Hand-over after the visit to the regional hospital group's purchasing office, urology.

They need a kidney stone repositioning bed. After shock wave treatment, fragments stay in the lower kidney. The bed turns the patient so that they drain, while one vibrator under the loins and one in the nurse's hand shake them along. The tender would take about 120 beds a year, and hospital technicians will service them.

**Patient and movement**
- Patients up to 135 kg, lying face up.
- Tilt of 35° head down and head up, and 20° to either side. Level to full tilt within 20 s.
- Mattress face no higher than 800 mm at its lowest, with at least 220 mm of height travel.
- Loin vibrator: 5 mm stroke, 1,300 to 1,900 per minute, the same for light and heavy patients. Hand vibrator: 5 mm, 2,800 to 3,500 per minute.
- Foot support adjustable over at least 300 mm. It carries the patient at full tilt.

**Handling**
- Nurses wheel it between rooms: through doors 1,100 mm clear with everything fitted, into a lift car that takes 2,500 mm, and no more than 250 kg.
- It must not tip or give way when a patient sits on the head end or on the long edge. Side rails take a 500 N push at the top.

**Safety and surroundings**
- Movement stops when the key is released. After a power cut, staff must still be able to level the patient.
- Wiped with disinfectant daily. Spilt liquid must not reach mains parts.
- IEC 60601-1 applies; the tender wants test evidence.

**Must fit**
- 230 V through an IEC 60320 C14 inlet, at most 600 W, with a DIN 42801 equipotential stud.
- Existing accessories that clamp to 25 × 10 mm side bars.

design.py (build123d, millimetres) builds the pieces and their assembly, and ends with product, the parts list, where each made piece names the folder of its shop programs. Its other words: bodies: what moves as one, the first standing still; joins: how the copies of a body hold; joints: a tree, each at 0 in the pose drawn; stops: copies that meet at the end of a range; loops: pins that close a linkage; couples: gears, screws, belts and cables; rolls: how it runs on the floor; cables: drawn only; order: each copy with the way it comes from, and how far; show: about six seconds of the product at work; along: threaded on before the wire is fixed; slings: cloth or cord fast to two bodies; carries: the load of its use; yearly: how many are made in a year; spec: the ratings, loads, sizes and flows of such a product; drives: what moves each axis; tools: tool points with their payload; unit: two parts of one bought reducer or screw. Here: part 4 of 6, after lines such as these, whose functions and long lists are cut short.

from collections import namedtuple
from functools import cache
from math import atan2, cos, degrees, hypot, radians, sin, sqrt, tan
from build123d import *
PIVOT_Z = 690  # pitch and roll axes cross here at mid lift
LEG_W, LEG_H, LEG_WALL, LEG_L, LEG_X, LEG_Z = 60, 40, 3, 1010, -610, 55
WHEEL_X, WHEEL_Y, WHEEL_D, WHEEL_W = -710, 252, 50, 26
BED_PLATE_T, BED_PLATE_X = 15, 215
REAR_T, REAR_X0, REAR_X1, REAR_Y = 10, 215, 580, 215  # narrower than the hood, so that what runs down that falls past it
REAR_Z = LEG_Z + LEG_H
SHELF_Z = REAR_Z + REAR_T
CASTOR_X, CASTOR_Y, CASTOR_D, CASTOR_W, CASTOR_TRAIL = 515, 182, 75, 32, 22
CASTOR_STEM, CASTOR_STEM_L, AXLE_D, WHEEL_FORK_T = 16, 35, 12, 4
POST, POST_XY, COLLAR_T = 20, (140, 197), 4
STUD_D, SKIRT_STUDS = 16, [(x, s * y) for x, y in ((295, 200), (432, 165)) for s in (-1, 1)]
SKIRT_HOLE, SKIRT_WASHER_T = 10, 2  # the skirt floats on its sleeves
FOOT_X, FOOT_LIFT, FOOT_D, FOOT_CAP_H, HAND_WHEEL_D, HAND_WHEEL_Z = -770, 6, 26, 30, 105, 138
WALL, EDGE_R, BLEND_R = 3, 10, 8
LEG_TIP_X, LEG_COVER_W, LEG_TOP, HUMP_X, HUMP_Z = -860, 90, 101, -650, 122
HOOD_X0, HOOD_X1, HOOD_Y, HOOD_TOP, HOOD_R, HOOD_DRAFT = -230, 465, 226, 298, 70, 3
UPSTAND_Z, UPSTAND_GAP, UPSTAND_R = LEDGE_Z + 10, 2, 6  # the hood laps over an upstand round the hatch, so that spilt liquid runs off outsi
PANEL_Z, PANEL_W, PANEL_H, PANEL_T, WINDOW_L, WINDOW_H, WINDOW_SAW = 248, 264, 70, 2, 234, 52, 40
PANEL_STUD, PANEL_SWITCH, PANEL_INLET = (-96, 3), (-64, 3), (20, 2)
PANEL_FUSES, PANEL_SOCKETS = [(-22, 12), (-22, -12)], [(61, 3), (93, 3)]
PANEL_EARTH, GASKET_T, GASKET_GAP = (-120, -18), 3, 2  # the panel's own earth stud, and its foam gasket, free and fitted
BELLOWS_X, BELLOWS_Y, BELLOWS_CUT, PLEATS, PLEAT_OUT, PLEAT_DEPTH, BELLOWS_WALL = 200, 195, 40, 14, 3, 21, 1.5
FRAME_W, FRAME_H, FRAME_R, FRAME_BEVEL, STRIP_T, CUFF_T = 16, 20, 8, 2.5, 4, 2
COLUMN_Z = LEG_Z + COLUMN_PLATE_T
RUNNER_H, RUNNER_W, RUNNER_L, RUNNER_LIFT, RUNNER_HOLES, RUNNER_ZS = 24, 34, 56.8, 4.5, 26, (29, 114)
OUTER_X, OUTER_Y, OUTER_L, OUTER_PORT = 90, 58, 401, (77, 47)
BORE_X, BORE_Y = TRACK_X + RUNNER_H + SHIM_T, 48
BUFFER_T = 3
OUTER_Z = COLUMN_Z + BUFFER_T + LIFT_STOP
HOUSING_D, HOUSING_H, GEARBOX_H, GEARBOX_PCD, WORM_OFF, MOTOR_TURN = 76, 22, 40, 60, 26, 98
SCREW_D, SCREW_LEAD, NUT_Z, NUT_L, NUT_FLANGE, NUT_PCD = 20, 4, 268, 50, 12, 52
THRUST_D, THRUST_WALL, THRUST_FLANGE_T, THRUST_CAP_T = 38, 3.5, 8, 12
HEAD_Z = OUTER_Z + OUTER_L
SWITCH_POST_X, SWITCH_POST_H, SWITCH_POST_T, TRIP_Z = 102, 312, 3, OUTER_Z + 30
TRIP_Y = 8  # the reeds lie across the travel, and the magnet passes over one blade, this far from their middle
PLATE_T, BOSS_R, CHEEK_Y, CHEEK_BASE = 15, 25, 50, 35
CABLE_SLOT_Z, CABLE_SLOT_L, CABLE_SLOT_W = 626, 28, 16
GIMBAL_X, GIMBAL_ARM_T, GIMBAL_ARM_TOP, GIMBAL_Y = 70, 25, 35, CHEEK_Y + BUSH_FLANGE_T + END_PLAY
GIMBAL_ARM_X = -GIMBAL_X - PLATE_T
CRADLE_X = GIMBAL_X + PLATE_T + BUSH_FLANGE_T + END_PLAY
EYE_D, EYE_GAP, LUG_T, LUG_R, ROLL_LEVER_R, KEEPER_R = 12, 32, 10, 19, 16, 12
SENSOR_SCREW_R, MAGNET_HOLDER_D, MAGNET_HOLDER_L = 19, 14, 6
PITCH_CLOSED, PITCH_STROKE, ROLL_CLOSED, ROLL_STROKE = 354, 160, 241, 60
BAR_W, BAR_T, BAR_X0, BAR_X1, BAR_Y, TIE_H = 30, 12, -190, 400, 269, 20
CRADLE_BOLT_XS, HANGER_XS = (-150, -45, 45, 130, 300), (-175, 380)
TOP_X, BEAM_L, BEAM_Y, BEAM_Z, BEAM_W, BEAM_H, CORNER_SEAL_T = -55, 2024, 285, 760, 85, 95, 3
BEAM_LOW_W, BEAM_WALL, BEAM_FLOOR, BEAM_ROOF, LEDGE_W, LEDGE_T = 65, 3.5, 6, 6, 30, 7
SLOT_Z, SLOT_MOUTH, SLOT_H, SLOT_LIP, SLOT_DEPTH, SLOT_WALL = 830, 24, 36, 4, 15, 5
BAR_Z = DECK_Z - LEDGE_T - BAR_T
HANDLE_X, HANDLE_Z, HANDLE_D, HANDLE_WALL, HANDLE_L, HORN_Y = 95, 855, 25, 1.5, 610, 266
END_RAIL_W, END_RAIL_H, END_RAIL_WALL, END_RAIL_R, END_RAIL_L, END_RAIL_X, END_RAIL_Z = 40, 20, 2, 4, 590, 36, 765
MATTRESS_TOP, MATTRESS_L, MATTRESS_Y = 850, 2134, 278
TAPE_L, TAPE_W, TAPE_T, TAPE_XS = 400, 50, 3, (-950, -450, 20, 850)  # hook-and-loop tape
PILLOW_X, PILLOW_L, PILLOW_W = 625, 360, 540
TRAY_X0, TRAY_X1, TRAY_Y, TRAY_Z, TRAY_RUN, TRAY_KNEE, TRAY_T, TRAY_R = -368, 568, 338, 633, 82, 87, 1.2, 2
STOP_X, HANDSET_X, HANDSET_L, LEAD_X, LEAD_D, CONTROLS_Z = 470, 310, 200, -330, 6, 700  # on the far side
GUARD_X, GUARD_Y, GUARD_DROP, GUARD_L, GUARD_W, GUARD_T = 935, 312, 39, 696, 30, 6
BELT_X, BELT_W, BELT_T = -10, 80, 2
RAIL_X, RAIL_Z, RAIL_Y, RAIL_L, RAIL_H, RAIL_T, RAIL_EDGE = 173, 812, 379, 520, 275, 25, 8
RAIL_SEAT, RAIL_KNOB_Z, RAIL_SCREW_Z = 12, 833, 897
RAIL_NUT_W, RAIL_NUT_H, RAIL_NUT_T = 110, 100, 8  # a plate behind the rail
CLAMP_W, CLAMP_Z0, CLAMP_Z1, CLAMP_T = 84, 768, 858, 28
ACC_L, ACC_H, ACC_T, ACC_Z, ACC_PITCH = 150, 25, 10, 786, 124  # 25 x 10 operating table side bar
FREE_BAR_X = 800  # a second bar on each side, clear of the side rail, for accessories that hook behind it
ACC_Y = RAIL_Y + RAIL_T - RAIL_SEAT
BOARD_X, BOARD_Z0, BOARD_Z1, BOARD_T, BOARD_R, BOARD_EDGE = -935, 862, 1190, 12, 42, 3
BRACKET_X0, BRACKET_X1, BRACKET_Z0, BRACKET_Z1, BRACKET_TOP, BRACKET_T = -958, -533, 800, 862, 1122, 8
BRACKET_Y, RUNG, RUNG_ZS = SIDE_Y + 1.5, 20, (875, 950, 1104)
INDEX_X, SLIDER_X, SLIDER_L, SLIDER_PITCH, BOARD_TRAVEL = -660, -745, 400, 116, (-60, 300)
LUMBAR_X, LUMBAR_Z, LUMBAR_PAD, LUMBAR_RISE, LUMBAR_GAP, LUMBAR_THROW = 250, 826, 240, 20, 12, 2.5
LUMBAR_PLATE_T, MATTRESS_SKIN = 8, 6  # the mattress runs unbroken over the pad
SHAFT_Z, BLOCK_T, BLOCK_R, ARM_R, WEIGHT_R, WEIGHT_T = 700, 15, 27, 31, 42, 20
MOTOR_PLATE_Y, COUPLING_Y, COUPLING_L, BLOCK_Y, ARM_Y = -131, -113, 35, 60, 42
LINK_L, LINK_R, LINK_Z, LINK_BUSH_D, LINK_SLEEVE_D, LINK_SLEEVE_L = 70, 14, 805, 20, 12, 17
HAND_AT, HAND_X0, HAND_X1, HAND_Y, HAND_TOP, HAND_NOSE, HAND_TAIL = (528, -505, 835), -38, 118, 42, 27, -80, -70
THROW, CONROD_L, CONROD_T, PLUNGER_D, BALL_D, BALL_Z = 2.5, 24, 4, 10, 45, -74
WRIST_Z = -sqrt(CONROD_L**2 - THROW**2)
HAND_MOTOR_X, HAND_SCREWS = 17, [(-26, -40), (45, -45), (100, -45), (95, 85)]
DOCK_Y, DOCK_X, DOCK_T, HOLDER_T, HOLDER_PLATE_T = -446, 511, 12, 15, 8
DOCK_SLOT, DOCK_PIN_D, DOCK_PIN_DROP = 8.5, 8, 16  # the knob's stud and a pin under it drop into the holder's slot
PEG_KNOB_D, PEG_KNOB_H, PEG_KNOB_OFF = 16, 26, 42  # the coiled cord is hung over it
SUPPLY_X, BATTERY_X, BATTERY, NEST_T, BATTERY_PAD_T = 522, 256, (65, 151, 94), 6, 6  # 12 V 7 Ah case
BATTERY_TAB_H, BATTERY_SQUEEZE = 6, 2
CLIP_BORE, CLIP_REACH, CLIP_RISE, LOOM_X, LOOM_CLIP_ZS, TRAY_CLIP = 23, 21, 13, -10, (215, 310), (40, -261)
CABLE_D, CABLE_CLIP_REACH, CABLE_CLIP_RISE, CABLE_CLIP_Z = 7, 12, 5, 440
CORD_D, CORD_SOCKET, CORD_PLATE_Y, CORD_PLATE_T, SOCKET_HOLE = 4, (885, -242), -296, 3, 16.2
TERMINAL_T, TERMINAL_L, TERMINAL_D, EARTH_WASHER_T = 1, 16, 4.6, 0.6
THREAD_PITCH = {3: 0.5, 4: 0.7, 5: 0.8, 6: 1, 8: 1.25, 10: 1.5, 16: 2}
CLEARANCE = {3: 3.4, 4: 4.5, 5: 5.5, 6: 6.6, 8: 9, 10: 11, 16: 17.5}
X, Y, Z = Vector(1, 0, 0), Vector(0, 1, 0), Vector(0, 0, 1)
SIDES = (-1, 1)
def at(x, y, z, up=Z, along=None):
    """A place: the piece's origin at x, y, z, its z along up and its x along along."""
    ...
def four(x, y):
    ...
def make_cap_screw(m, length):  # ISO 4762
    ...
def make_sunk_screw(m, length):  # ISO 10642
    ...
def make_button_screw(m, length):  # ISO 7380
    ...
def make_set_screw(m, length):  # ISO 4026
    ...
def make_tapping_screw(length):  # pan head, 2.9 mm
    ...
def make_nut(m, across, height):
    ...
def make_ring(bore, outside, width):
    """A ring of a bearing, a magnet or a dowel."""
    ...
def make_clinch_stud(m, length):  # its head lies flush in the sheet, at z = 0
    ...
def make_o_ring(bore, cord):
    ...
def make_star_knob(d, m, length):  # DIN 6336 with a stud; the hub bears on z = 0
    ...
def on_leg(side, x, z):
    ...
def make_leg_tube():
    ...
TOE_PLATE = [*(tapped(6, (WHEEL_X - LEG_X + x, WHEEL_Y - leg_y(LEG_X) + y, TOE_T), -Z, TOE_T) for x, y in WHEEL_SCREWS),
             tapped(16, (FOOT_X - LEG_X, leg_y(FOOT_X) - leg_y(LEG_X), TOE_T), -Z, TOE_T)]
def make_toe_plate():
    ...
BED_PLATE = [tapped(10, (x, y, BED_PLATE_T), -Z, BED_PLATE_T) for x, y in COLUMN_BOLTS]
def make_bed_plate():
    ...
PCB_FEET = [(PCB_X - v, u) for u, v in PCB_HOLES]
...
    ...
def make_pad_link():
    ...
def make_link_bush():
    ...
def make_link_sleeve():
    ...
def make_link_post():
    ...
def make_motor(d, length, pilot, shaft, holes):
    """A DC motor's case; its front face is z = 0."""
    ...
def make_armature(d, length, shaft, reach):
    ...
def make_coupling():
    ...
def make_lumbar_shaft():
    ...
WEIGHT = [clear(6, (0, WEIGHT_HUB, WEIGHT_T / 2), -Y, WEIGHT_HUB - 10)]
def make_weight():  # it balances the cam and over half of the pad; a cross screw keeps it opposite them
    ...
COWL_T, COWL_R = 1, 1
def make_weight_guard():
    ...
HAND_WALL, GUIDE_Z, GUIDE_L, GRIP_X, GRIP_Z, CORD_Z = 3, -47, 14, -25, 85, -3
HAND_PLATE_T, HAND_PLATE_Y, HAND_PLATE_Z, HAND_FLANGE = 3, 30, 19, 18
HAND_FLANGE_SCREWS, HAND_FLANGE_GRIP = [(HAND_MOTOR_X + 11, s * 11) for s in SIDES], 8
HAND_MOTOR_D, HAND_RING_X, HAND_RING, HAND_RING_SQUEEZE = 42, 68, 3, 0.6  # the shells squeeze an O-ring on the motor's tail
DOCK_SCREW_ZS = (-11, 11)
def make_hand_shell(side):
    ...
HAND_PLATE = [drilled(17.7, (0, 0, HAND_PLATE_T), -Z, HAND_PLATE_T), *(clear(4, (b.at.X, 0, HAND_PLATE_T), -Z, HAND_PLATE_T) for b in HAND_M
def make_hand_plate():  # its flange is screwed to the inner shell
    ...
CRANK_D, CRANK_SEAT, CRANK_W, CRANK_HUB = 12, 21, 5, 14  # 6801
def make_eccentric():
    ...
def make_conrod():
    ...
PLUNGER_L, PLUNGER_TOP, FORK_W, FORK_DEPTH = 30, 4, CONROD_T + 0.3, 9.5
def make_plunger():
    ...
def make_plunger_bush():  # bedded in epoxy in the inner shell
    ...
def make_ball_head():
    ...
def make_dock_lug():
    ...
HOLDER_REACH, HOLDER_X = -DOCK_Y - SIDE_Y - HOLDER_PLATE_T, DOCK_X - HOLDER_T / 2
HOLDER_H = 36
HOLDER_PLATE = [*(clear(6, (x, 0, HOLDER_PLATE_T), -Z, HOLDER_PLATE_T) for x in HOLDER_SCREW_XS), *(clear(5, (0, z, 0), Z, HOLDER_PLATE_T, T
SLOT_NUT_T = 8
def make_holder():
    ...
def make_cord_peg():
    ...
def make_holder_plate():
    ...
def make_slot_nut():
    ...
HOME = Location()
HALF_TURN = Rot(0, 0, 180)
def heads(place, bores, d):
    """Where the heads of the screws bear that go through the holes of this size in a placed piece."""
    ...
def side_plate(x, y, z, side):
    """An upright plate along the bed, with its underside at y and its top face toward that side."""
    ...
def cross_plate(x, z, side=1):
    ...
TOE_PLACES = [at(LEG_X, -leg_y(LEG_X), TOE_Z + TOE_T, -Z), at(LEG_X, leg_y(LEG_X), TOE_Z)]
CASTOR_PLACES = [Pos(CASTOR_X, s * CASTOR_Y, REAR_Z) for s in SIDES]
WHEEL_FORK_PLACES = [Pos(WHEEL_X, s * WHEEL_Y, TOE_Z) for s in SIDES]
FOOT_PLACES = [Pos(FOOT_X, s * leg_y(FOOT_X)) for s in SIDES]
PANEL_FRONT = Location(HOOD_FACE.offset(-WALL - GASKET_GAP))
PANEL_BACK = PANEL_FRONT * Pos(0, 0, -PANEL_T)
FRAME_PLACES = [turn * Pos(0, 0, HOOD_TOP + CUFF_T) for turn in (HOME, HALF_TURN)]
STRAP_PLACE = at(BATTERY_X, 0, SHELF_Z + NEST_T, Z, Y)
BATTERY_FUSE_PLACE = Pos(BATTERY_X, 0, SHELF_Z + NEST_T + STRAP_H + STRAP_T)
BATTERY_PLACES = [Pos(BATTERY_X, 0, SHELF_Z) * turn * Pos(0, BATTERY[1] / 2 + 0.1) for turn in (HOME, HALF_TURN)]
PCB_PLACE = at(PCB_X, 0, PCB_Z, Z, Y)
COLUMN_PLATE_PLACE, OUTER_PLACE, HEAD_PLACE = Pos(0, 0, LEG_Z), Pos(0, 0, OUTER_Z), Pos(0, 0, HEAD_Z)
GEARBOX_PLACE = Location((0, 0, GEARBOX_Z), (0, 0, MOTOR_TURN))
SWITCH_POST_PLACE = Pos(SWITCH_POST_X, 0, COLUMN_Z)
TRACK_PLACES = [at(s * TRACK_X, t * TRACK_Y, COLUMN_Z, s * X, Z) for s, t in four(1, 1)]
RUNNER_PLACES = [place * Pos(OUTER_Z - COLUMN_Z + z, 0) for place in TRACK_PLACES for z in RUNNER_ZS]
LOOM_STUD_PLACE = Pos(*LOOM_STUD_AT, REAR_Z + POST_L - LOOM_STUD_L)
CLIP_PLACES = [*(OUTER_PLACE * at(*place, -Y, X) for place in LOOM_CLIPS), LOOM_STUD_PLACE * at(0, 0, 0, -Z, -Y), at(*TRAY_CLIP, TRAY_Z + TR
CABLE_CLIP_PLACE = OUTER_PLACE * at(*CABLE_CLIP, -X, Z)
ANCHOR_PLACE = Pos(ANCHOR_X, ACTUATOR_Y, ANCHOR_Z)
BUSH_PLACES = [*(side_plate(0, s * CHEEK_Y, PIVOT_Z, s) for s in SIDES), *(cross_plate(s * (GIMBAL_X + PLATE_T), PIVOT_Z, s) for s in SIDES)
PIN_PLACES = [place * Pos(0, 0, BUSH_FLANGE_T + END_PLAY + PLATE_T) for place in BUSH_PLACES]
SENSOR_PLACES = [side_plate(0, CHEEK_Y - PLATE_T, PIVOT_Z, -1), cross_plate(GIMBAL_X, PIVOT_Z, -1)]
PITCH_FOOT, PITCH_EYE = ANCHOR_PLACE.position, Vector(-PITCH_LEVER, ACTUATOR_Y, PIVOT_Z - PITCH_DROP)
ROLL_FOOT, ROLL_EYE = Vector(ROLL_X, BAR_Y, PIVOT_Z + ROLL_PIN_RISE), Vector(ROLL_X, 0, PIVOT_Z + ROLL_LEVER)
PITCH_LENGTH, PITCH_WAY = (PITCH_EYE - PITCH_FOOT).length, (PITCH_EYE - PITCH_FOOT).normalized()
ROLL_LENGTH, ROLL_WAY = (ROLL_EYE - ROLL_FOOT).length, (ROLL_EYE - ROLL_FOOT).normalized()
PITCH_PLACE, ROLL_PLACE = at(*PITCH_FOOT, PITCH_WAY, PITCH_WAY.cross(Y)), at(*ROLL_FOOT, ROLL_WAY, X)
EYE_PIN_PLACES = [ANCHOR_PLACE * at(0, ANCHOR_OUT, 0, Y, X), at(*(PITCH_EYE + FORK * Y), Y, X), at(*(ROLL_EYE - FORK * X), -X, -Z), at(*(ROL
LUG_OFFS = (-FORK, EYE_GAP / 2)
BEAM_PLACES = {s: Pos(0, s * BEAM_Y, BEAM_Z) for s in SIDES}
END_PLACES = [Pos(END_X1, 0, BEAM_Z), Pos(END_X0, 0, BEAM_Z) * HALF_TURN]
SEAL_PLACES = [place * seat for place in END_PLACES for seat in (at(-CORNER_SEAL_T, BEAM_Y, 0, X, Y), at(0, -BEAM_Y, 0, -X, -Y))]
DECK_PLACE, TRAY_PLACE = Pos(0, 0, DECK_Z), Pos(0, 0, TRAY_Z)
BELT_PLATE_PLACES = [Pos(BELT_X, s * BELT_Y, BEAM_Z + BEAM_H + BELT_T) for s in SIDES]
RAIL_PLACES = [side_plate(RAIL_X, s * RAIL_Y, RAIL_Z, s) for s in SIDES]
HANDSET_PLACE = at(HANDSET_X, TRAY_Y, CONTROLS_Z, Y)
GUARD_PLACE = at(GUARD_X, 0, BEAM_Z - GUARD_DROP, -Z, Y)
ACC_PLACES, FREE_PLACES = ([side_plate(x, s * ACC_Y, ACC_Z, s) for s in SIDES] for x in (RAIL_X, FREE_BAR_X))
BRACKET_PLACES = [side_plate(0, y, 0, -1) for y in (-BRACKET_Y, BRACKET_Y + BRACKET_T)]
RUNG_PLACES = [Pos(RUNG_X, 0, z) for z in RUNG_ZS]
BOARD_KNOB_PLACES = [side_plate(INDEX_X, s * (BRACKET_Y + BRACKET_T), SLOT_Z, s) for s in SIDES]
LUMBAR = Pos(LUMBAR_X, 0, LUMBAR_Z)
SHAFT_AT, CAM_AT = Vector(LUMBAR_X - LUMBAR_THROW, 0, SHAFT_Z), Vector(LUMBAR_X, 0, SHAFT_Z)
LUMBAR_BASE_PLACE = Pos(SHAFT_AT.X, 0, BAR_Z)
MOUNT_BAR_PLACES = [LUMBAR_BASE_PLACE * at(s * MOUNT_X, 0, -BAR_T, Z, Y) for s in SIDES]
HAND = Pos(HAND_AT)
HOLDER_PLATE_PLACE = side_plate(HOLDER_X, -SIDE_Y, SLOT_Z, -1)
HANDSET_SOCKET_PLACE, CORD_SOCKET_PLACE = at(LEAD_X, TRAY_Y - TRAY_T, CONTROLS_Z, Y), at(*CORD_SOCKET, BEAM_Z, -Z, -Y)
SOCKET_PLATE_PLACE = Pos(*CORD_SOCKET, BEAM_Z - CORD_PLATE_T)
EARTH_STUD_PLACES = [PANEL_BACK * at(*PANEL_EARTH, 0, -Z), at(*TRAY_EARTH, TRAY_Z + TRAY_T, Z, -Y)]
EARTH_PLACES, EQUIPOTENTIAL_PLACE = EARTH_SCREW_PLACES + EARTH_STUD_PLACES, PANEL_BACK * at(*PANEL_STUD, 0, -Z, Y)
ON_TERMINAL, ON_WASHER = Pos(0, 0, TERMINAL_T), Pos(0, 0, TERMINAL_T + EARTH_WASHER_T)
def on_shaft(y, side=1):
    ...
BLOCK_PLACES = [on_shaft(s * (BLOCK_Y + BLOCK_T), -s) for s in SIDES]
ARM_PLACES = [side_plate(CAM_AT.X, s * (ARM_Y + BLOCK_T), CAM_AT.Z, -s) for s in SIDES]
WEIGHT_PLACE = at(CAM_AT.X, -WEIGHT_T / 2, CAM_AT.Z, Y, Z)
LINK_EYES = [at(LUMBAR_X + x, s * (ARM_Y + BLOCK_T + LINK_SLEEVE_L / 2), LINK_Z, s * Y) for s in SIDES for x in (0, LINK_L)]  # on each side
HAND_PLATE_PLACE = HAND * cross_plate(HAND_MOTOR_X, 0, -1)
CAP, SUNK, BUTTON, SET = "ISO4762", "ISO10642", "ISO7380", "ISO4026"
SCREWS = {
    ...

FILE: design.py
    "Bracket screw": (BUTTON, 6, 20, [at(b.at.X, s * (BRACKET_Y + BRACKET_T), b.at.Y, s * Y) for s in SIDES for b in BRACKET if b.d == CLEARANCE[6]]),
    "Footboard screw": (CAP, 4, 25, [head for place in RUNG_PLACES for head in heads(place, FOOT_RUNG, CLEARANCE[4])]),
    "Lumbar base screw": (CAP, 8, 20, heads(LUMBAR_BASE_PLACE, LUMBAR_BASE, CLEARANCE[8])),
    "Lumbar plate screw": (SUNK, 6, 20, heads(LUMBAR, LUMBAR_PLATE, CLEARANCE[6])),
    "Hanging screw": (SUNK, 6, 20, heads(LUMBAR_BASE_PLACE, LUMBAR_BASE, CLEARANCE[6])),
    "Lumbar motor screw": (CAP, 5, 25, heads(on_shaft(MOTOR_PLATE_Y), MOTOR_PLATE, CLEARANCE[5])),
    "Link screw": (CAP, 8, 30, [place * Pos(0, 0, LINK_SLEEVE_L / 2) for place in LINK_EYES]),
    "Weight screw": (CAP, 6, 16, heads(WEIGHT_PLACE, WEIGHT, CLEARANCE[6])),
    "Weight guard screw": (BUTTON, 4, 8, [LUMBAR_BASE_PLACE * at(x, y, -COWL_T, -Z) for x, y in COWL_SCREWS]),
    "Hand motor screw": (BUTTON, 4, 8, heads(HAND_PLATE_PLACE, HAND_PLATE, CLEARANCE[4])),
    "Hand plate screw": (BUTTON, 4, 12, [HAND * at(x, HAND_PLATE_Y + HAND_FLANGE_GRIP, z, Y) for x, z in HAND_FLANGE_SCREWS]),
    "Socket plate screw": (BUTTON, 5, 10, heads(SOCKET_PLATE_PLACE, SOCKET_PLATE, CLEARANCE[5])),
    "Eccentric screw": (SET, 3, 6, [HAND * at(6.5, 2.5 + 6, 0, Y)]),
    "Dock screw": (BUTTON, 4, 12, [at(DOCK_X + DOCK_T / 2, HAND_AT[1] + HAND_Y - HAND_WALL, SLOT_Z + z, -Y) for z in DOCK_SCREW_ZS]),
    "Holder screw": (SUNK, 5, 16, heads(HOLDER_PLATE_PLACE, HOLDER_PLATE, CLEARANCE[5])),
    "Holder plate screw": (BUTTON, 6, 20, heads(HOLDER_PLATE_PLACE, HOLDER_PLATE, CLEARANCE[6])),
}


def screws(name):
    standard, m, length, places = SCREWS[name]
    make = {CAP: make_cap_screw, SUNK: make_sunk_screw, BUTTON: make_button_screw, SET: make_set_screw}[standard]
    return copies(make(m, length), places)


def copies(piece, places):
    return [place * piece for place in places]


def bearing_rings(bearing, outer, places):
    """One ring of a ball bearing in the seats of placed blocks."""
    ring = make_ring(bearing.ring + 0.1, bearing.d, bearing.width) if outer else make_ring(bearing.bore, bearing.ring, bearing.width)
    return copies(ring, [place * Pos(0, 0, BLOCK_T - bearing.width) for place in places])


if __name__ == "__main__":
    assembly = Compound(children=[
        Pos(0, 0, LEG_Z - BED_PLATE_T) * make_bed_plate(),  # Bed plate-1
        *copies(make_leg_tube(), [on_leg(s, LEG_X, LEG_Z + LEG_H / 2) for s in SIDES]),  # Leg tube
        *copies(make_toe_plate(), TOE_PLACES),  # Toe plate
        Pos(0, 0, REAR_Z) * make_rear_plate(),  # Rear plate-1
        *copies(make_post(), [Pos(x, y, REAR_Z) for x, y in four(*POST_XY)]),  # Post
        Pos(0, 0, REAR_Z + POST_L) * make_collar(),  # Collar-1
        LOOM_STUD_PLACE * make_loom_stud(),  # Loom stud-1
        *copies(make_skirt_stud(), [Pos(x, y, SHELF_Z) for x, y in SKIRT_STUDS]),  # Skirt stud
        *copies(make_leg_cushion(), [on_leg(s, -520, REAR_Z) for s in SIDES]),  # Leg cushion
        *copies(make_castor_stem(), CASTOR_PLACES),  # Castor stem
        *copies(make_castor_fork(), CASTOR_PLACES),  # Castor fork
        *copies(make_castor_pedal(), CASTOR_PLACES),  # Castor pedal
        *copies(make_wheel(CASTOR_D, CASTOR_W), [place * at(CASTOR_TRAIL, 0, AXLE_Z, Y) for place in CASTOR_PLACES]),  # Castor wheel
        *copies(make_nut(CASTOR_STEM, 24, 19.6), [place * Pos(0, 0, REAR_T) for place in CASTOR_PLACES]),  # Castor nut
        *copies(make_wheel_fork(), WHEEL_FORK_PLACES),  # Wheel fork
        *copies(make_wheel(WHEEL_D, WHEEL_W), [at(WHEEL_X, s * WHEEL_Y, WHEEL_D / 2, Y) for s in SIDES]),  # Leg wheel
        *copies(make_foot_stem(), [place * Pos(0, 0, STEM_Z) for place in FOOT_PLACES]),  # Foot stem

        *copies(make_hand_wheel(), [place * Pos(0, 0, HAND_WHEEL_Z) for place in FOOT_PLACES]),  # Hand wheel
        *copies(make_foot_cap(), [place * Pos(0, 0, FOOT_LIFT) for place in FOOT_PLACES]),  # Foot cap
        *copies(make_foot_neck(), [place * Pos(0, 0, HUMP_Z) for place in FOOT_PLACES]),  # Foot neck
        HOME * make_skirt(),  # Skirt-1
        *copies(make_ring(5.2, 6.9, WALL), [Pos(x, y, UPSTAND_Z - WALL) for x, y in SKIRT_STUDS]),  # Skirt sleeve
        *copies(make_ring(5.3, 15, SKIRT_WASHER_T), [Pos(x, y, UPSTAND_Z) for x, y in SKIRT_STUDS]),  # Skirt washer
        HOME * make_column_cover(),  # Column cover-1
        HOME * make_hood(),  # Hood-1
        *copies(make_ring(4.2, 5.9, WALL + GASKET_GAP), [PANEL_FRONT * Pos(p) for p in PANEL_SCREWS]),  # Panel sleeve
        PANEL_BACK * make_panel(),  # Connector panel-1
        PANEL_FRONT * make_panel_gasket(),  # Panel gasket-1
        *copies(make_nut(4, 7, 3.2), [PANEL_BACK * at(*p, 0, -Z) for p in PANEL_SCREWS]),  # Panel screw nut
        PANEL_FRONT * Pos(PANEL_SWITCH) * make_mains_switch(),  # Mains switch-1
        PANEL_FRONT * Pos(PANEL_INLET) * make_mains_inlet(),  # Mains inlet-1
        *copies(make_fuse_holder(), [PANEL_FRONT * Pos(p) for p in PANEL_FUSES]),  # Fuse holder
        *copies(make_socket(), [PANEL_FRONT * Pos(p) for p in PANEL_SOCKETS]),  # Socket
        *copies(make_nut(12, 15, 3), [PANEL_BACK * at(*p, 0, -Z) for p in PANEL_FUSES + PANEL_SOCKETS]),  # Panel nut
        PANEL_FRONT * Pos(PANEL_STUD) * make_earth_stud(),  # Earth stud-1
        EQUIPOTENTIAL_PLACE * make_terminal(6),  # Equipotential terminal-1
        EQUIPOTENTIAL_PLACE * ON_TERMINAL * make_ring(6.4, 11, EARTH_WASHER_T),  # Equipotential washer-1
        EQUIPOTENTIAL_PLACE * ON_WASHER * make_nut(6, 10, 5.2),  # Earth nut-1
        *copies(make_terminal(5), EARTH_PLACES),  # Earth terminal
        *copies(make_ring(5.3, 10, EARTH_WASHER_T), [place * ON_TERMINAL for place in EARTH_PLACES]),  # Earth washer
        *copies(make_clinch_stud(5, 12), [place * Pos(0, 0, -sheet) for place, sheet in zip(EARTH_STUD_PLACES, (PANEL_T, TRAY_T))]),  # Protective earth stud
        *copies(make_nut(5, 8, 4.7), [place * ON_WASHER for place in EARTH_STUD_PLACES]),  # Protective earth nut
        Pos(0, 0, HOOD_TOP) * make_bellows(),  # Bellows-1
        *copies(make_bellows_flange(), [Pos(0, 0, z) for z in (HOOD_TOP, TRAY_Z - CUFF_T)]),  # Bellows flange
        *copies(make_bellows_frame(), FRAME_PLACES),  # Bellows frame
        *copies(make_bellows_strip(), [turn * Pos(0, 0, TRAY_Z - CUFF_T - STRIP_T) for turn in (HOME, HALF_TURN)]),  # Bellows strip
        Pos(SUPPLY_X, 0, SHELF_Z) * make_power_supply(),  # Power supply-1
        *copies(make_battery(), BATTERY_PLACES),  # Battery
        Pos(BATTERY_X, 0, SHELF_Z) * make_battery_nest(),  # Battery nest-1
        BATTERY_FUSE_PLACE * make_battery_fuse(),  # Battery fuse-1
        Pos(BATTERY_X, 0, SHELF_Z + BATTERY[2] - BATTERY_SQUEEZE) * make_battery_pad(),  # Battery pad-1
        STRAP_PLACE * make_battery_strap(),  # Battery strap-1
        *copies(make_standoff(), [Pos(x, y, SHELF_Z) for x, y in PCB_FEET]),  # Standoff
        PCB_PLACE * make_controller_board(),  # Controller board-1
        COLUMN_PLATE_PLACE * make_column_plate(),  # Column plate-1
        *copies(make_ring(0, 10, BUFFER_T), [Pos(s * (OUTER_X + BORE_X) / 2, 0, COLUMN_Z) for s in SIDES]),  # Lift buffer
        Pos(0, 0, COLUMN_Z) * make_inner_tube(),  # Inner tube-1
        OUTER_PLACE * make_outer_tube(),  # Outer tube-1
        *copies(make_guide_rail(), TRACK_PLACES),  # Guide rail
        *copies(make_guide_block(), RUNNER_PLACES),  # Guide block
        *copies(make_guide_shim(), [place * Pos(OUTER_Z - COLUMN_Z, 0, RUNNER_H) for place in TRACK_PLACES]),  # Guide shim
        GEARBOX_PLACE * Pos(0, 0, -HOUSING_H) * make_bearing_housing(),  # Bearing housing-1
        Pos(0, 0, GEARBOX_Z - BEARING_W) * make_ring(22.2, BEARING_D, BEARING_W),  # Thrust bearing outer ring-1
        Pos(0, 0, GEARBOX_Z - BEARING_W) * make_ring(BEARING_BORE, 22.1, BEARING_W),  # Thrust bearing inner ring-1
        at(0, 0, GEARBOX_Z - BEARING_W, -Z) * make_nut(12, 18, 6),  # Lock nut-1
        GEARBOX_PLACE * make_lift_motor(),  # Lift motor-1
        GEARBOX_PLACE * make_worm_wheel(),  # Worm wheel-1
        GEARBOX_PLACE * make_lift_screw(),  # Lift screw-1
        Pos(0, 0, GEARBOX_Z + LIFT_SCREW_L) * make_stop_collar(),  # Stop collar-1
        Pos(0, 0, NUT_Z) * make_lift_nut(),  # Lift nut-1
        Pos(0, 0, NUT_Z + NUT_FLANGE) * make_thrust_flange(),  # Thrust flange-1
        Pos(0, 0, THRUST_Z) * make_thrust_tube(),  # Thrust tube-1
        Pos(0, 0, HEAD_Z - THRUST_CAP_T) * make_thrust_cap(),  # Thrust cap-1
        SWITCH_POST_PLACE * make_switch_post(),  # Switch post-1
        *copies(make_limit_switch(), [SWITCH_POST_PLACE * at(0, 0, z, -X) for z in LIMIT_ZS]),  # Limit switch
        at(OUTER_X, TRIP_Y, TRIP_Z, -X) * make_ring(0, TRIP_D, TRIP_T),  # Trip magnet-1
        *copies(make_clip(CLIP_BORE, CLIP_REACH, CLIP_RISE), CLIP_PLACES),  # Loom clip
        CABLE_CLIP_PLACE * make_clip(CABLE_D, CABLE_CLIP_REACH, CABLE_CLIP_RISE),  # Cable clip-1
        ANCHOR_PLACE * make_anchor(),  # Anchor-1
        HEAD_PLACE * make_head_plate(),  # Head plate-1
        *copies(make_cheek(), [side_plate(0, s * (CHEEK_Y - PLATE_T), PIVOT_Z, s) for s in SIDES]),  # Cheek
        side_plate(0, PLATE_T - CHEEK_Y, CABLE_SLOT_Z, -1) * make_edge_trim(),  # Edge trim-1
        *copies(make_gimbal_side(), [side_plate(0, y, PIVOT_Z, -1) for y in (-GIMBAL_Y, GIMBAL_Y + PLATE_T)]),  # Gimbal side
        cross_plate(GIMBAL_X, PIVOT_Z) * make_gimbal_end(),  # Gimbal end-1
        cross_plate(GIMBAL_ARM_X, PIVOT_Z) * make_gimbal_arm(),  # Gimbal arm-1
        *copies(make_pitch_lug(), [at(*(PITCH_EYE + (off + LUG_T) * Y), -Y, X) for off in LUG_OFFS]),  # Pitch lug
        *copies(make_roll_lever(), [at(*(ROLL_EYE + off * X), X, Y) for off in LUG_OFFS]),  # Roll lever
        *copies(make_pivot_bush(), BUSH_PLACES),  # Pivot bush
        *copies(make_pivot_pin(), PIN_PLACES),  # Pivot pin
        *copies(make_ring(0, MAGNET_HOLDER_D - 0.05, MAGNET_HOLDER_L), [place * Pos(0, 0, -PIN_L) for place in PIN_PLACES[1::2]]),  # Sensor magnet
        *copies(make_angle_sensor(), SENSOR_PLACES),  # Angle sensor
        *copies(make_eye_pin(), EYE_PIN_PLACES),  # Eye pin
        PITCH_PLACE * make_actuator(PITCH_CASING, PITCH_CLOSED, PITCH_STROKE, Y),  # Pitch actuator-1
        PITCH_PLACE * Pos(0, 0, PITCH_LENGTH) * make_actuator_rod(PITCH_CLOSED, Y),  # Pitch rod-1
        ROLL_PLACE * make_actuator(ROLL_CASING, ROLL_CLOSED, ROLL_STROKE, X),  # Roll actuator-1
        ROLL_PLACE * Pos(0, 0, ROLL_LENGTH) * make_actuator_rod(ROLL_CLOSED, X),  # Roll rod-1
        *copies(make_cradle_plate(), [cross_plate(s * CRADLE_X, PIVOT_Z, s) for s in SIDES]),  # Cradle plate
        Pos(0, BAR_Y, BAR_Z - TIE_H) * make_cradle_tie(),  # Cradle tie-1
        *copies(make_roll_lug(), [at(*(ROLL_FOOT + off * X), X, Y) for off in LUG_OFFS]),  # Roll lug
        *copies(make_cradle_bar(), [Pos(0, s * BAR_Y, BAR_Z) for s in SIDES]),  # Cradle bar
        *copies(make_mount_bar(), MOUNT_BAR_PLACES),  # Mount bar
        *copies(make_tray_hanger(), [Pos(x, s * BAR_Y, TRAY_Z + TRAY_T) for x in HANGER_XS for s in SIDES]),  # Tray hanger
        TRAY_PLACE * make_tray(),  # Tray-1
        Pos(0, 3 - BELLOWS_Y, TRAY_Z + TRAY_T) * make_tray_trim(),  # Tray trim-1
        CLIP_PLACES[3] * Pos(0, 0, 2) * make_nut(5, 8, 4.7),  # Tray clip nut-1
        at(STOP_X, TRAY_Y, CONTROLS_Z, Y) * make_stop_button(),  # Stop button-1
        at(STOP_X, TRAY_Y - TRAY_T, CONTROLS_Z, -Y) * make_nut(22, 27, 6),  # Stop button nut-1
        HANDSET_PLACE * make_handset(),  # Handset-1
        HANDSET_PLACE * HANDSET_STOP * make_handset_stop(),  # Handset stop-1
        HANDSET_SOCKET_PLACE * make_cord_socket(),  # Handset socket-1
        HANDSET_SOCKET_PLACE * make_cord_plug(),  # Handset plug-1
        *copies(make_nut(16, 19, 3), [HANDSET_SOCKET_PLACE * Pos(0, 0, TRAY_T), CORD_SOCKET_PLACE * Pos(0, 0, CORD_PLATE_T)]),  # Socket nut
        BEAM_PLACES[-1] * make_side_beam(-1),  # Near side beam-1
        BEAM_PLACES[1] * make_side_beam(1),  # Far side beam-1
        *copies(make_corner(1), END_PLACES),  # Left corner
        *copies(make_corner(-1), END_PLACES),  # Right corner
        *copies(make_corner_seal(), SEAL_PLACES),  # Corner seal
        *copies(make_handle(), [place * at(HANDLE_X, 0, HANDLE_Z - BEAM_Z, Y) for place in END_PLACES]),  # Handle
        *copies(make_end_rail(), [place * at(END_RAIL_X, 0, END_RAIL_Z - BEAM_Z + END_RAIL_H / 2, Y) for place in END_PLACES]),  # End rail
        DECK_PLACE * make_deck(),  # Deck-1
        Pos(0, 0, MATTRESS_Z) * make_mattress(),  # Mattress-1
        Pos(PILLOW_X, 0, MATTRESS_TOP) * make_pillow(),  # Pillow-1
        *copies(make_tape(), [*(Pos(x, 0, MATTRESS_Z) for x in TAPE_XS), Pos(PILLOW_X + PILLOW_L / 2, 0, MATTRESS_TOP)]),  # Hook-and-loop tape
        Pos(BELT_X, 0, MATTRESS_TOP) * make_belt(),  # Safety belt-1
        *copies(make_belt_plate(), BELT_PLATE_PLACES),  # Belt plate
        GUARD_PLACE * make_guard_bar(),  # Guard bar-1
        *copies(make_guard_post(), [Pos(GUARD_X, s * GUARD_Y, BEAM_Z - GUARD_DROP) for s in SIDES]),  # Guard post
        *copies(make_nut_bar(), [side_plate(x, s * (BEAM_Y + BEAM_LOW_W - BEAM_WALL - ACC_T), ACC_Z, s) for x in (RAIL_X, FREE_BAR_X) for s in SIDES]),  # Nut bar
        *copies(make_bar_spacer(), [side_plate(x, s * (ACC_Y - SPACER_L), ACC_Z, s) for xs in (ACC_XS, FREE_XS) for s in SIDES for x in xs]),  # Bar spacer
        *copies(make_accessory_bar(), ACC_PLACES),  # Accessory bar
        *copies(make_free_bar(), FREE_PLACES),  # Free bar
        *copies(make_rail_clamp(), ACC_PLACES),  # Rail clamp
        *copies(make_side_rail(), RAIL_PLACES),  # Side rail
        *copies(make_rail_nut(), [place * Pos(0, 0, -RAIL_NUT_T) for place in RAIL_PLACES]),  # Rail nut
        *copies(make_star_knob(58, 10, 50), [side_plate(RAIL_X, s * (ACC_Y + CLAMP_T), RAIL_KNOB_Z, s) for s in SIDES]),  # Rail knob
        *copies(make_slider(), [at(SLIDER_X, s * (BRACKET_Y - SLIDER_T), SLOT_Z, s * Y, X) for s in SIDES]),  # Slider
        *copies(make_bracket(), BRACKET_PLACES),  # Footboard bracket
        *copies(make_rung(), RUNG_PLACES),  # Rung
        cross_plate(BOARD_X, BOARD_Z0) * make_footboard(),  # Footboard-1
        *copies(make_insert(), [at(BOARD_X, y, z, -X) for y in RUNG_SCREW_YS for z in RUNG_ZS]),  # Footboard insert
        *copies(make_index_sleeve(), BOARD_KNOB_PLACES),  # Index sleeve
        *copies(make_index_knob(), BOARD_KNOB_PLACES),  # Footboard knob
        LUMBAR_BASE_PLACE * make_lumbar_base(),  # Lumbar base-1
        LUMBAR * make_lumbar_plate(),  # Lumbar plate-1
        LUMBAR * Pos(0, 0, LUMBAR_PLATE_T) * make_lumbar_pad(),  # Lumbar pad-1
        on_shaft(MOTOR_PLATE_Y) * make_motor_plate(),  # Lumbar motor plate-1
        on_shaft(MOTOR_PLATE_Y) * make_motor(80, 175, 25, 12, 5),  # Lumbar motor-1
        on_shaft(MOTOR_PLATE_Y) * make_armature(80, 175, 12, 32),  # Lumbar armature-1
        on_shaft(COUPLING_Y) * make_coupling(),  # Coupling-1
        at(*SHAFT_AT, Y) * make_lumbar_shaft(),  # Lumbar shaft-1
        *copies(make_bearing_block(), BLOCK_PLACES),  # Bearing block
        *bearing_rings(SHAFT_BEARING, True, BLOCK_PLACES),  # Shaft bearing outer ring
        *bearing_rings(SHAFT_BEARING, False, BLOCK_PLACES),  # Shaft bearing inner ring
        *copies(make_pad_arm(), ARM_PLACES),  # Pad arm
        *bearing_rings(ARM_BEARING, True, ARM_PLACES),  # Arm bearing outer ring
        *bearing_rings(ARM_BEARING, False, ARM_PLACES),  # Arm bearing inner ring
        *copies(make_link_post(), [side_plate(LUMBAR_X + LINK_L, s * ARM_Y, LINK_Z, s) for s in SIDES]),  # Link post
        *copies(make_pad_link(), [place * Pos(0, 0, -BLOCK_T / 2) for place in LINK_EYES[::2]]),  # Pad link
        *copies(make_link_bush(), LINK_EYES),  # Link bush
        *copies(make_link_sleeve(), LINK_EYES),  # Link sleeve
        WEIGHT_PLACE * make_weight(),  # Counterweight-1
        LUMBAR_BASE_PLACE * make_weight_guard(),  # Weight guard-1
        HAND * make_hand_shell(-1),  # Outer vibrator shell-1
        HAND * make_hand_shell(1),  # Inner vibrator shell-1
        *copies(make_tapping_screw(13), [HAND * at(x, 4, z, Y) for x, z in HAND_SCREWS]),  # Shell screw
        HAND_PLATE_PLACE * make_hand_plate(),  # Hand motor plate-1
        HAND_PLATE_PLACE * make_motor(HAND_MOTOR_D, 66, 17.5, 5, 4),  # Hand motor-1
        HAND_PLATE_PLACE * make_armature(HAND_MOTOR_D, 66, 5, 20),  # Hand armature-1
        HAND * at(HAND_RING_X, 0, 0, X) * make_o_ring(HAND_MOTOR_D, HAND_RING),  # Motor O-ring-1
        HAND * at(0, THROW, 0, X) * make_eccentric(),  # Eccentric-1
        HAND * at(-CRANK_W / 2, THROW, 0, X) * make_ring(CRANK_D, 14.9, CRANK_W),  # Crank bearing inner ring-1
        HAND * at(-CRANK_W / 2, THROW, 0, X) * make_ring(15, CRANK_SEAT, CRANK_W),  # Crank bearing outer ring-1
        HAND * at(-CONROD_T / 2, THROW, 0, X) * Rot(0, 0, -degrees(atan2(THROW, -WRIST_Z))) * make_conrod(),  # Conrod-1
        HAND * Pos(0, 0, WRIST_Z) * make_plunger(),  # Plunger-1
        HAND * at(-4, 0, WRIST_Z, X) * make_ring(0, 3, 8),  # Wrist pin-1
        HAND * Pos(0, 0, GUIDE_Z) * make_plunger_bush(),  # Plunger bush-1
        HAND * Pos(0, 0, WRIST_Z - PLUNGER_L) * make_ball_head(),  # Ball head-1
        HAND * at(HAND_X1, 0, CORD_Z, X) * make_grommet(HAND_WALL, 14, CORD_D),  # Cord grommet-1
        SOCKET_PLATE_PLACE * make_socket_plate(),  # Socket plate-1
        CORD_SOCKET_PLACE * make_cord_socket(),  # Vibrator socket-1
        CORD_SOCKET_PLACE * make_cord_plug(),  # Vibrator plug-1
        at(DOCK_X, DOCK_Y, SLOT_Z, X) * make_dock_lug(),  # Dock lug-1
        at(DOCK_X + DOCK_T, DOCK_Y, SLOT_Z - DOCK_PIN_DROP, -X) * make_ring(0, DOCK_PIN_D, 2 * DOCK_T),  # Dock pin-1
        at(DOCK_X - HOLDER_T, DOCK_Y, SLOT_Z, X) * make_holder(),  # Holder-1
        at(DOCK_X - HOLDER_T, DOCK_Y, SLOT_Z, -X) * make_star_knob(40, 8, 40),  # Holder knob-1
        at(DOCK_X + DOCK_T + 3, DOCK_Y, SLOT_Z, X) * make_nut(8, 13, 9.2),  # Holder knob nut-1
        Pos(HOLDER_X, DOCK_Y + PEG_KNOB_OFF, SLOT_Z + HOLDER_H / 2) * make_cord_peg(),  # Cord peg-1
        HOLDER_PLATE_PLACE * make_holder_plate(),  # Holder plate-1
        HOLDER_PLATE_PLACE * Pos(0, 0, -SLOT_LIP - SLOT_NUT_T) * make_slot_nut(),  # Slot nut-1
        *screws("Wheel fork screw"),  # Wheel fork screw
        *screws("Skirt screw"),  # Skirt screw
        *screws("Panel screw"),  # Panel screw
        *screws("Frame screw"),  # Frame screw
        *screws("Strip screw"),  # Strip screw
        *screws("Supply screw"),  # Supply screw
        *screws("Strap screw"),  # Strap screw
        *screws("Earth screw"),  # Earth screw
        *screws("Board screw"),  # Board screw
        *screws("Column bolt"),  # Column bolt
        *screws("Inner tube screw"),  # Inner tube screw
        *screws("Guide rail screw"),  # Guide rail screw
        *screws("Guide block screw"),  # Guide block screw
        *screws("Gearbox screw"),  # Gearbox screw
        *screws("Lift nut screw"),  # Lift nut screw
        *screws("Stop collar screw"),  # Stop collar screw
        *screws("Head screw"),  # Head screw
        *screws("Thrust screw"),  # Thrust screw
        *screws("Switch post screw"),  # Switch post screw
        *screws("Limit switch screw"),  # Limit switch screw
        *screws("Clip screw"),  # Clip screw
        *screws("Tray clip screw"),  # Tray clip screw
        *screws("Anchor screw"),  # Anchor screw
        *screws("Anchor bolt"),  # Anchor bolt
        *screws("Pivot pin screw"),  # Pivot pin screw
        *screws("Eye pin screw"),  # Eye pin screw
        *screws("Sensor screw"),  # Sensor screw
        *screws("Cradle bolt"),  # Cradle bolt
        *screws("Tray screw"),  # Tray screw
        *screws("Corner screw"),  # Corner screw
        *screws("Deck screw"),  # Deck screw
        *screws("Belt screw"),  # Belt screw
        *screws("Guard screw"),  # Guard screw
        *screws("Slide stop"),  # Slide stop
        *screws("Nut bar screw"),  # Nut bar screw
        *screws("Bar bolt"),  # Bar bolt
        *screws("Clamp screw"),  # Clamp screw
        *screws("Rail screw"),  # Rail screw
        *screws("Bracket screw"),  # Bracket screw
        *screws("Footboard screw"),  # Footboard screw
        *screws("Lumbar base screw"),  # Lumbar base screw
        *screws("Lumbar plate screw"),  # Lumbar plate screw
        *screws("Hanging screw"),  # Hanging screw
        *screws("Lumbar motor screw"),  # Lumbar motor screw
        *screws("Link screw"),  # Link screw
        *screws("Weight screw"),  # Weight screw
        *screws("Weight guard screw"),  # Weight guard screw
        *screws("Hand motor screw"),  # Hand motor screw
        *screws("Hand plate screw"),  # Hand plate screw
        *screws("Socket plate screw"),  # Socket plate screw
        *screws("Eccentric screw"),  # Eccentric screw
        *screws("Dock screw"),  # Dock screw
        *screws("Holder screw"),  # Holder screw
        *screws("Holder plate screw"),  # Holder plate screw
    ])


# ---------------------------------------------------------------- Product
def thread(male, d, pitch, start, end):
    return {"male": male, "d": d, "pitch": pitch, "from": list(start), "to": list(end)}


def tapped_in(bores):
    return [thread(False, b.d, THREAD_PITCH[b.d], b.at, b.at + b.way * b.depth) for b in bores if b.kind == "tap"]

def made(folder, material, finish, bores=(), **more):
    return {"folder": folder, "material": material, "finish": finish, "threads": tapped_in(bores), **more}


def bought(name, finish, grams, material=None, threads=(), **more):
    return {"bought": name, "finish": finish, "grams": grams, "threads": list(threads), **({"material": material} if material else {}), **more}


def named(piece, *numbers):
    return [f"{piece}-{k}" for k in numbers]


def first(piece, count):
    return named(piece, *range(1, count + 1))


def every(screw):
    return first(screw, len(SCREWS[screw][3]))


def put(copies, way=None, travel=60, **more):
    step = {"put": [copies] if isinstance(copies, str) else copies, **more}
    return {**step, "from": list(way), "travel": travel} if way else step


def each(copies, way, travel=60):
    return [put(copy, way, travel) for copy in copies]


def drive_in(screw, *numbers):
    """The steps that put in these screws, or all of the kind, each along its axis."""
    _, _, length, places = SCREWS[screw]
    return [put(f"{screw}-{k}", places[k - 1].z_axis.direction, length + 4) for k in numbers or range(1, len(places) + 1)]


def group(name, steps, way=None, travel=60, **more):
    return [{"group": name, "steps": steps}, put("@" + name, way, travel, **more)]


def joint(name, kind, on, moves, place, axis, span=None, **more):
    return {"name": name, "type": kind, "on": on, "moves": moves, "at": list(place), "axis": list(axis), **({"range": list(span)} if span else {}), **more}


STEEL, STRONG, ALLOY, PROFILE = "mild steel S235", "structural steel S355", "aluminium 6061-T6", "aluminium 6063-T6"
SILVER, CHASSIS, BLUE, BLACK, ZINC, ANODISED = "#c9cbce paint", "dark grey paint", "#1e63c8 paint", "black plastic", "zinc steel", "aluminium"
CASTOR = "heavy-duty swivel castor 75 mm with total brake, steel fork, ball-bearing wheel, M16 stem, 300 kg"
LEG_WHEEL = "heavy-duty fixed castor 50 mm, steel fork, ball-bearing wheel, 250 kg"
LIFT_MOTOR = "DC motor 24 V 220 W with worm gear 25:1, 11 N m at 120 rpm, with wrap-spring brake, Hall encoder, geared position potentiometer and suppression capacitors"
LEAD_SCREW = "lead screw set Tr20x4, rolled, machined ends, flanged bronze nut with safety nut"
THRUST_BEARING = "double-row angular contact ball bearing 3202, 15 x 35 x 15.9"
PITCH_ACTUATOR = "linear actuator 24 V 10 A with metal case, 10000 N push and pull, holds 20000 N, stroke 160, self-locking, with safety nut both ways, Hall encoder and limit switches, IP66"
ROLL_ACTUATOR = "medical linear actuator 24 V, 10000 N push, 6000 N pull, stroke 60, self-locking, with Hall encoder and limit switches, IP54"
LUMBAR_DRIVE = "DC motor 24 V 150 W, 80 x 175, 0.75 N m at 1900 rpm, with Hall encoder and suppression capacitors"
SEALED_6202 = "ball bearing 6202-2RS, 15 x 35 x 11, sealed and greased for life"
SEALED_6005 = "ball bearing 6005-2RS, 25 x 47 x 12, sealed and greased for life"
SEALED_6801 = "ball bearing 6801-2RS, 12 x 21 x 5, sealed and greased for life"
LINK_BUSH = "rubber-metal bush 8 x 20 x 15, inner sleeve 17 long"
HAND_DRIVE = "DC motor 24 V 40 W, 0.11 N m at 3500 rpm, with ball bearings, Hall encoder and suppression capacitors"
HANDSET = "handset with ten keys and a two-contact stop button, RS232, coiled cord 2.5 m, with a rubber-coated 45 N magnet in its back"
INDEX_PLUNGER = "spring index plunger M16 with rest position, tapered pin 8 mm, star knob 46 mm"
BELLOWS = "folded bellows of coated fabric with stiffeners and aluminium end flanges, 400 x 390, for a lifting column"
NEAR_FAR = ("near", "far")
SOCKET_THREADS = [thread(True, 16, 1.5, (0, 0, 0), (0, 0, SOCKET_NOSE)), thread(False, 12, 1, (0, 0, SOCKET_NOSE), (0, 0, 2))]
PLUG_THREADS = [thread(True, 12, 1, (0, 0, SOCKET_NOSE), (0, 0, 4))]

PIECES = {
    "Bed plate": made("bed_plate", STEEL, CHASSIS, BED_PLATE),
    "Leg tube": made("leg_tube", STRONG, CHASSIS),
    "Toe plate": made("toe_plate", STEEL, CHASSIS, TOE_PLATE),
    "Rear plate": made("rear_plate", STEEL, CHASSIS, REAR_PLATE),
    "Post": made("post", STEEL, CHASSIS),
    "Collar": made("collar", STEEL, CHASSIS, COLLAR),
    "Loom stud": made("loom_stud", STEEL, CHASSIS, LOOM_STUD),
    "Skirt stud": made("skirt_stud", STEEL, CHASSIS, SKIRT_STUD),
    "Leg cushion": made("leg_cushion", "rubber EPDM", "black rubber"),
    "Castor stem": bought(CASTOR, ZINC, 220, "steel", [thread(True, CASTOR_STEM, THREAD_PITCH[CASTOR_STEM], (0, 0, 0), (0, 0, CASTOR_STEM_L))]),
    "Castor fork": bought(CASTOR, "#d5d6d8 paint", 620, "steel"),
    "Castor pedal": bought(CASTOR, "#8c1c20 plastic", 20, "PA6-GF30"),
    "Castor wheel": bought(CASTOR, "#2b2b2e plastic", 220, "PA6"),
    "Castor nut": {"bought": "ISO7040 M16"},
    "Wheel fork": bought(LEG_WHEEL, ZINC, 210, "steel"),
    "Leg wheel": bought(LEG_WHEEL, "#2b2b2e plastic", 85, "PA6"),
    "Foot stem": made("foot_stem", "stainless steel 303", "stainless steel", threads=[thread(True, 16, 2, (0, 0, STEM_THREAD[0] - 2), (0, 0, STEM_THREAD[1]))]),
    "Hand wheel": made("hand_wheel", ALLOY, ANODISED),
    "Foot cap": bought("rubber ferrule for 12 mm rod", "#55565a rubber", 14, "rubber"),
    "Foot neck": made("foot_neck", "ABS", BLACK),
    "Skirt": made("skirt", "ABS V0", SILVER),
    "Skirt sleeve": bought("spacer sleeve 5.2 x 7 x 3", "brass", 0.4, "brass"),
    "Skirt washer": bought("thick washer DIN 7349, 5.3 x 15 x 2", ZINC, 2.4, "steel"),
    "Panel sleeve": bought("spacer sleeve 4.2 x 6 x 5", "brass", 0.6, "brass"),
    "Hood": made("hood", "ABS V0", SILVER),
    "Column cover": made("column_cover", "ABS V0", SILVER),
    "Connector panel": made("connector_panel", "stainless steel 304", "stainless steel"),
    "Panel gasket": made("panel_gasket", "foam", "black rubber"),  # closed-cell EPDM, adhesive on both faces
    "Panel screw nut": {"bought": "ISO4032 M4"},
    "Mains switch": bought("double-pole rocker switch 250 V 16 A, lit, splash-proof, snap-in 22 x 30", "#0f6b35 plastic", 14, "PA6"),
    "Mains inlet": bought("IEC 60320 C14 inlet with medical mains filter 250 V 6 A, with panel seal, snap-in", "#4a4a4e plastic", 40, "PA6"),
    "Fuse holder": bought("sealed panel fuse holder with fuse T 5 A 250 V, 5 x 20", BLACK, 8, "PA6", [thread(True, 12, 1, (0, 0, 0), (0, 0, -12))]),
    "Socket": bought("round panel socket 12 mm, 4 poles, keyed, sealed", "nickel", 9, "brass", [thread(True, 12, 1, (0, 0, 0), (0, 0, -9))]),
    "Panel nut": bought("panel nut M12x1", "nickel", 2, "brass", [thread(False, 12, 1, (0, 0, 0), (0, 0, 3))]),
    "Earth stud": bought("equipotential stud DIN 42801, 6 mm", "nickel", 11, "brass", [thread(True, 6, 1, (0, 0, 0), (0, 0, -14))]),
    "Earth nut": {"bought": "ISO4032 M6"},
    "Equipotential terminal": bought("ring terminal M6 for the equipotential wire", "tin", 1.6, "copper"),
    "Equipotential washer": bought("serrated lock washer DIN 6798 A 6.4", ZINC, 0.4, "steel"),
    "Protective earth stud": {"bought": "STUD M5x12"},
    "Protective earth nut": {"bought": "ISO4032 M5"},
    "Earth terminal": bought("ring terminal M5 for the earth wire", "tin", 1.4, "copper"),
    "Earth washer": bought("serrated lock washer DIN 6798 A 5.3", ZINC, 0.3, "steel"),
    "Bellows": bought(BELLOWS, "black fabric", 1100, "fabric"),
    "Bellows flange": bought(BELLOWS, "black paint", 130, "aluminium"),
    "Bellows frame": made("bellows_frame", ALLOY, ANODISED),
    "Bellows strip": made("bellows_strip", STEEL, "black paint", BELLOWS_STRIP),
    "Power supply": bought("medical power supply 230 V to 24 V 600 W, with fan, plug-in terminals and battery charger output", ANODISED, 1600, "aluminium", tapped_in(POWER_SUPPLY)),
    "Battery": bought("sealed lead battery 12 V 7 Ah", BLACK, 2200, "ABS"),
    "Battery fuse": bought("in-line blade fuse holder with fuse 25 A, on an adhesive pad", BLACK, 12, "PA6"),
    "Battery nest": made("battery_nest", ALLOY, ANODISED),
    "Battery pad": bought("self-adhesive foam strip 25 x 6", "black rubber", 8, "foam"),
    "Battery strap": made("battery_strap", "steel DC01", ZINC),
    "Standoff": bought("hexagon spacer M3 x 12, male-female", "brass", 2, "brass", [thread(True, 3, 0.5, (0, 0, 0), (0, 0, -6)), thread(False, 3, 0.5, (0, 0, 12), (0, 0, 5))]),
    "Controller board": made("controller_board", "FR4", "green plastic"),
    "Column plate": made("column_plate", STRONG, ZINC, COLUMN_PLATE),
    "Lift buffer": bought("self-adhesive rubber buffer 10 x 3", "black rubber", 1, "rubber"),
    "Inner tube": made("inner_tube", ALLOY, ANODISED, INNER_TUBE),
    "Outer tube": made("outer_tube", ALLOY, ANODISED, OUTER_TUBE),
    "Guide rail": bought("profile rail size 15, low series (EGR15), 400 long", "steel", 500, "steel"),
    "Guide block": bought("profile rail block size 15, low series (EGH15CA), lightly preloaded, sealed and greased, C 7.8 kN, C0 16 kN", "steel", 150, "steel", tapped_in(RUNNER)),
    "Guide shim": made("guide_shim", "stainless steel 304", "stainless steel"),
    "Bearing housing": made("bearing_housing", "steel C45", "blackened steel"),
    "Thrust bearing outer ring": bought(THRUST_BEARING, "steel", 45, "steel"),
    "Thrust bearing inner ring": bought(THRUST_BEARING, "steel", 21, "steel"),
    "Lock nut": {"bought": "ISO4035 M12x1 with nylon locking patch"},
    "Lift motor": bought(LIFT_MOTOR, "#3a3c40 paint", 2300, "steel"),
    "Worm wheel": bought(LIFT_MOTOR, "bronze", 220, "bronze"),
    "Lift screw": bought(LEAD_SCREW, "steel", 780, "steel", [thread(True, 12, 1, (0, 0, -SCREW_SEAT_L), (0, 0, -26)), *tapped_in(LIFT_SCREW)]),
    "Stop collar": made("stop_collar", STEEL, ZINC),
    "Lift nut": bought(LEAD_SCREW, "bronze", 430, "bronze"),
    "Thrust flange": made("thrust_flange", STEEL, ZINC, THRUST_FLANGE),
    "Thrust tube": made("thrust_tube", STEEL, ZINC),
    "Thrust cap": made("thrust_cap", STEEL, ZINC, THRUST_CAP),
    "Switch post": made("switch_post", STEEL, ZINC),
    "Limit switch": bought("reed limit switch, normally closed, 30 x 16 x 8", BLACK, 8, "PA6", tapped_in(LIMIT_SWITCH)),
    "Trip magnet": {"bought": "MAGNET 10x3"},
    "Loom clip": bought("P-clip 23 mm", BLACK, 2, "PA6"),
    "Cable clip": bought("P-clip 7 mm", BLACK, 1, "PA6"),
    "Anchor": made("anchor", ALLOY, ANODISED, ANCHOR),
    "Head plate": made("head_plate", STRONG, ZINC),
    "Cheek": made("cheek", STRONG, ZINC, SENSOR_SEAT),
    "Gimbal side": made("gimbal_side", STRONG, ZINC, PIN_SEAT),
    "Gimbal end": made("gimbal_end", STRONG, ZINC, SENSOR_SEAT),
    "Gimbal arm": made("gimbal_arm", STRONG, ZINC),
    "Pitch lug": made("pitch_lug", STRONG, ZINC, EYE_SEAT),
    "Roll lever": made("roll_lever", STRONG, ZINC, LEVER_SEAT),
    "Pivot bush": bought("self-lubricating flanged bush ISO 3547, steel-backed PTFE, 20 x 23 x 16.5, 140 MPa moving, 250 MPa at rest", "tin", 15, "steel"),
    "Pivot pin": made("pivot_pin", "alloy steel 42CrMo4", "nickel"),
    "Sensor magnet": bought("encoder magnet 6 mm, diametrically magnetised, in a brass holder 14 x 6", "brass", 8, "brass"),
    "Angle sensor": bought("magnetic absolute angle encoder 5 V, analogue output", BLACK, 20, "PA6"),
    "Eye pin": made("eye_pin", "alloy steel 42CrMo4", "steel"),
    "Pitch actuator": bought(PITCH_ACTUATOR, "#3a3c40 paint", 4900, "aluminium"),
    "Pitch rod": bought(PITCH_ACTUATOR, "chrome", 850, "steel"),
    "Roll actuator": bought(ROLL_ACTUATOR, "#d9dadb plastic", 2500, "aluminium"),
    "Roll rod": bought(ROLL_ACTUATOR, "chrome", 550, "steel"),
    "Cradle plate": made("cradle_plate", STRONG, ZINC, PIN_SEAT),
    "Cradle tie": made("cradle_tie", STEEL, ZINC),
    "Edge trim": bought("rubber edge trim for a 15 mm plate", "black rubber", 3, "rubber"),
    "Roll lug": made("roll_lug", STRONG, ZINC, EYE_SEAT),
    "Cradle bar": made("cradle_bar", STEEL, ZINC, CRADLE_BAR),
    "Mount bar": made("mount_bar", STEEL, ZINC, MOUNT_BAR),
    "Tray hanger": made("tray_hanger", STEEL, ZINC, TRAY_HANGER),
    "Tray": made("tray", "steel DC01", SILVER),
    "Tray trim": bought("self-adhesive rubber edge guard, 240 long", "black rubber", 5, "rubber"),
    "Tray clip nut": {"bought": "ISO4032 M5"},
    "Stop button": bought("emergency stop button 22 mm, latching, two break contacts", "#c0281e plastic", 45, "PA6", [thread(True, 22, 1.5, (0, 0, 0), (0, 0, -12))]),
    "Stop button nut": bought("panel nut M22x1.5", BLACK, 3, "PA6", [thread(False, 22, 1.5, (0, 0, 0), (0, 0, 6))]),
    "Handset": bought(HANDSET, "#d9dadb plastic", 210, "ABS"),
    "Handset stop": bought(HANDSET, "#c0281e plastic", 8, "ABS"),
    "Handset socket": bought("panel socket M12, 12 poles, keyed, rear mounting, IP67", "nickel", 18, "brass", SOCKET_THREADS),
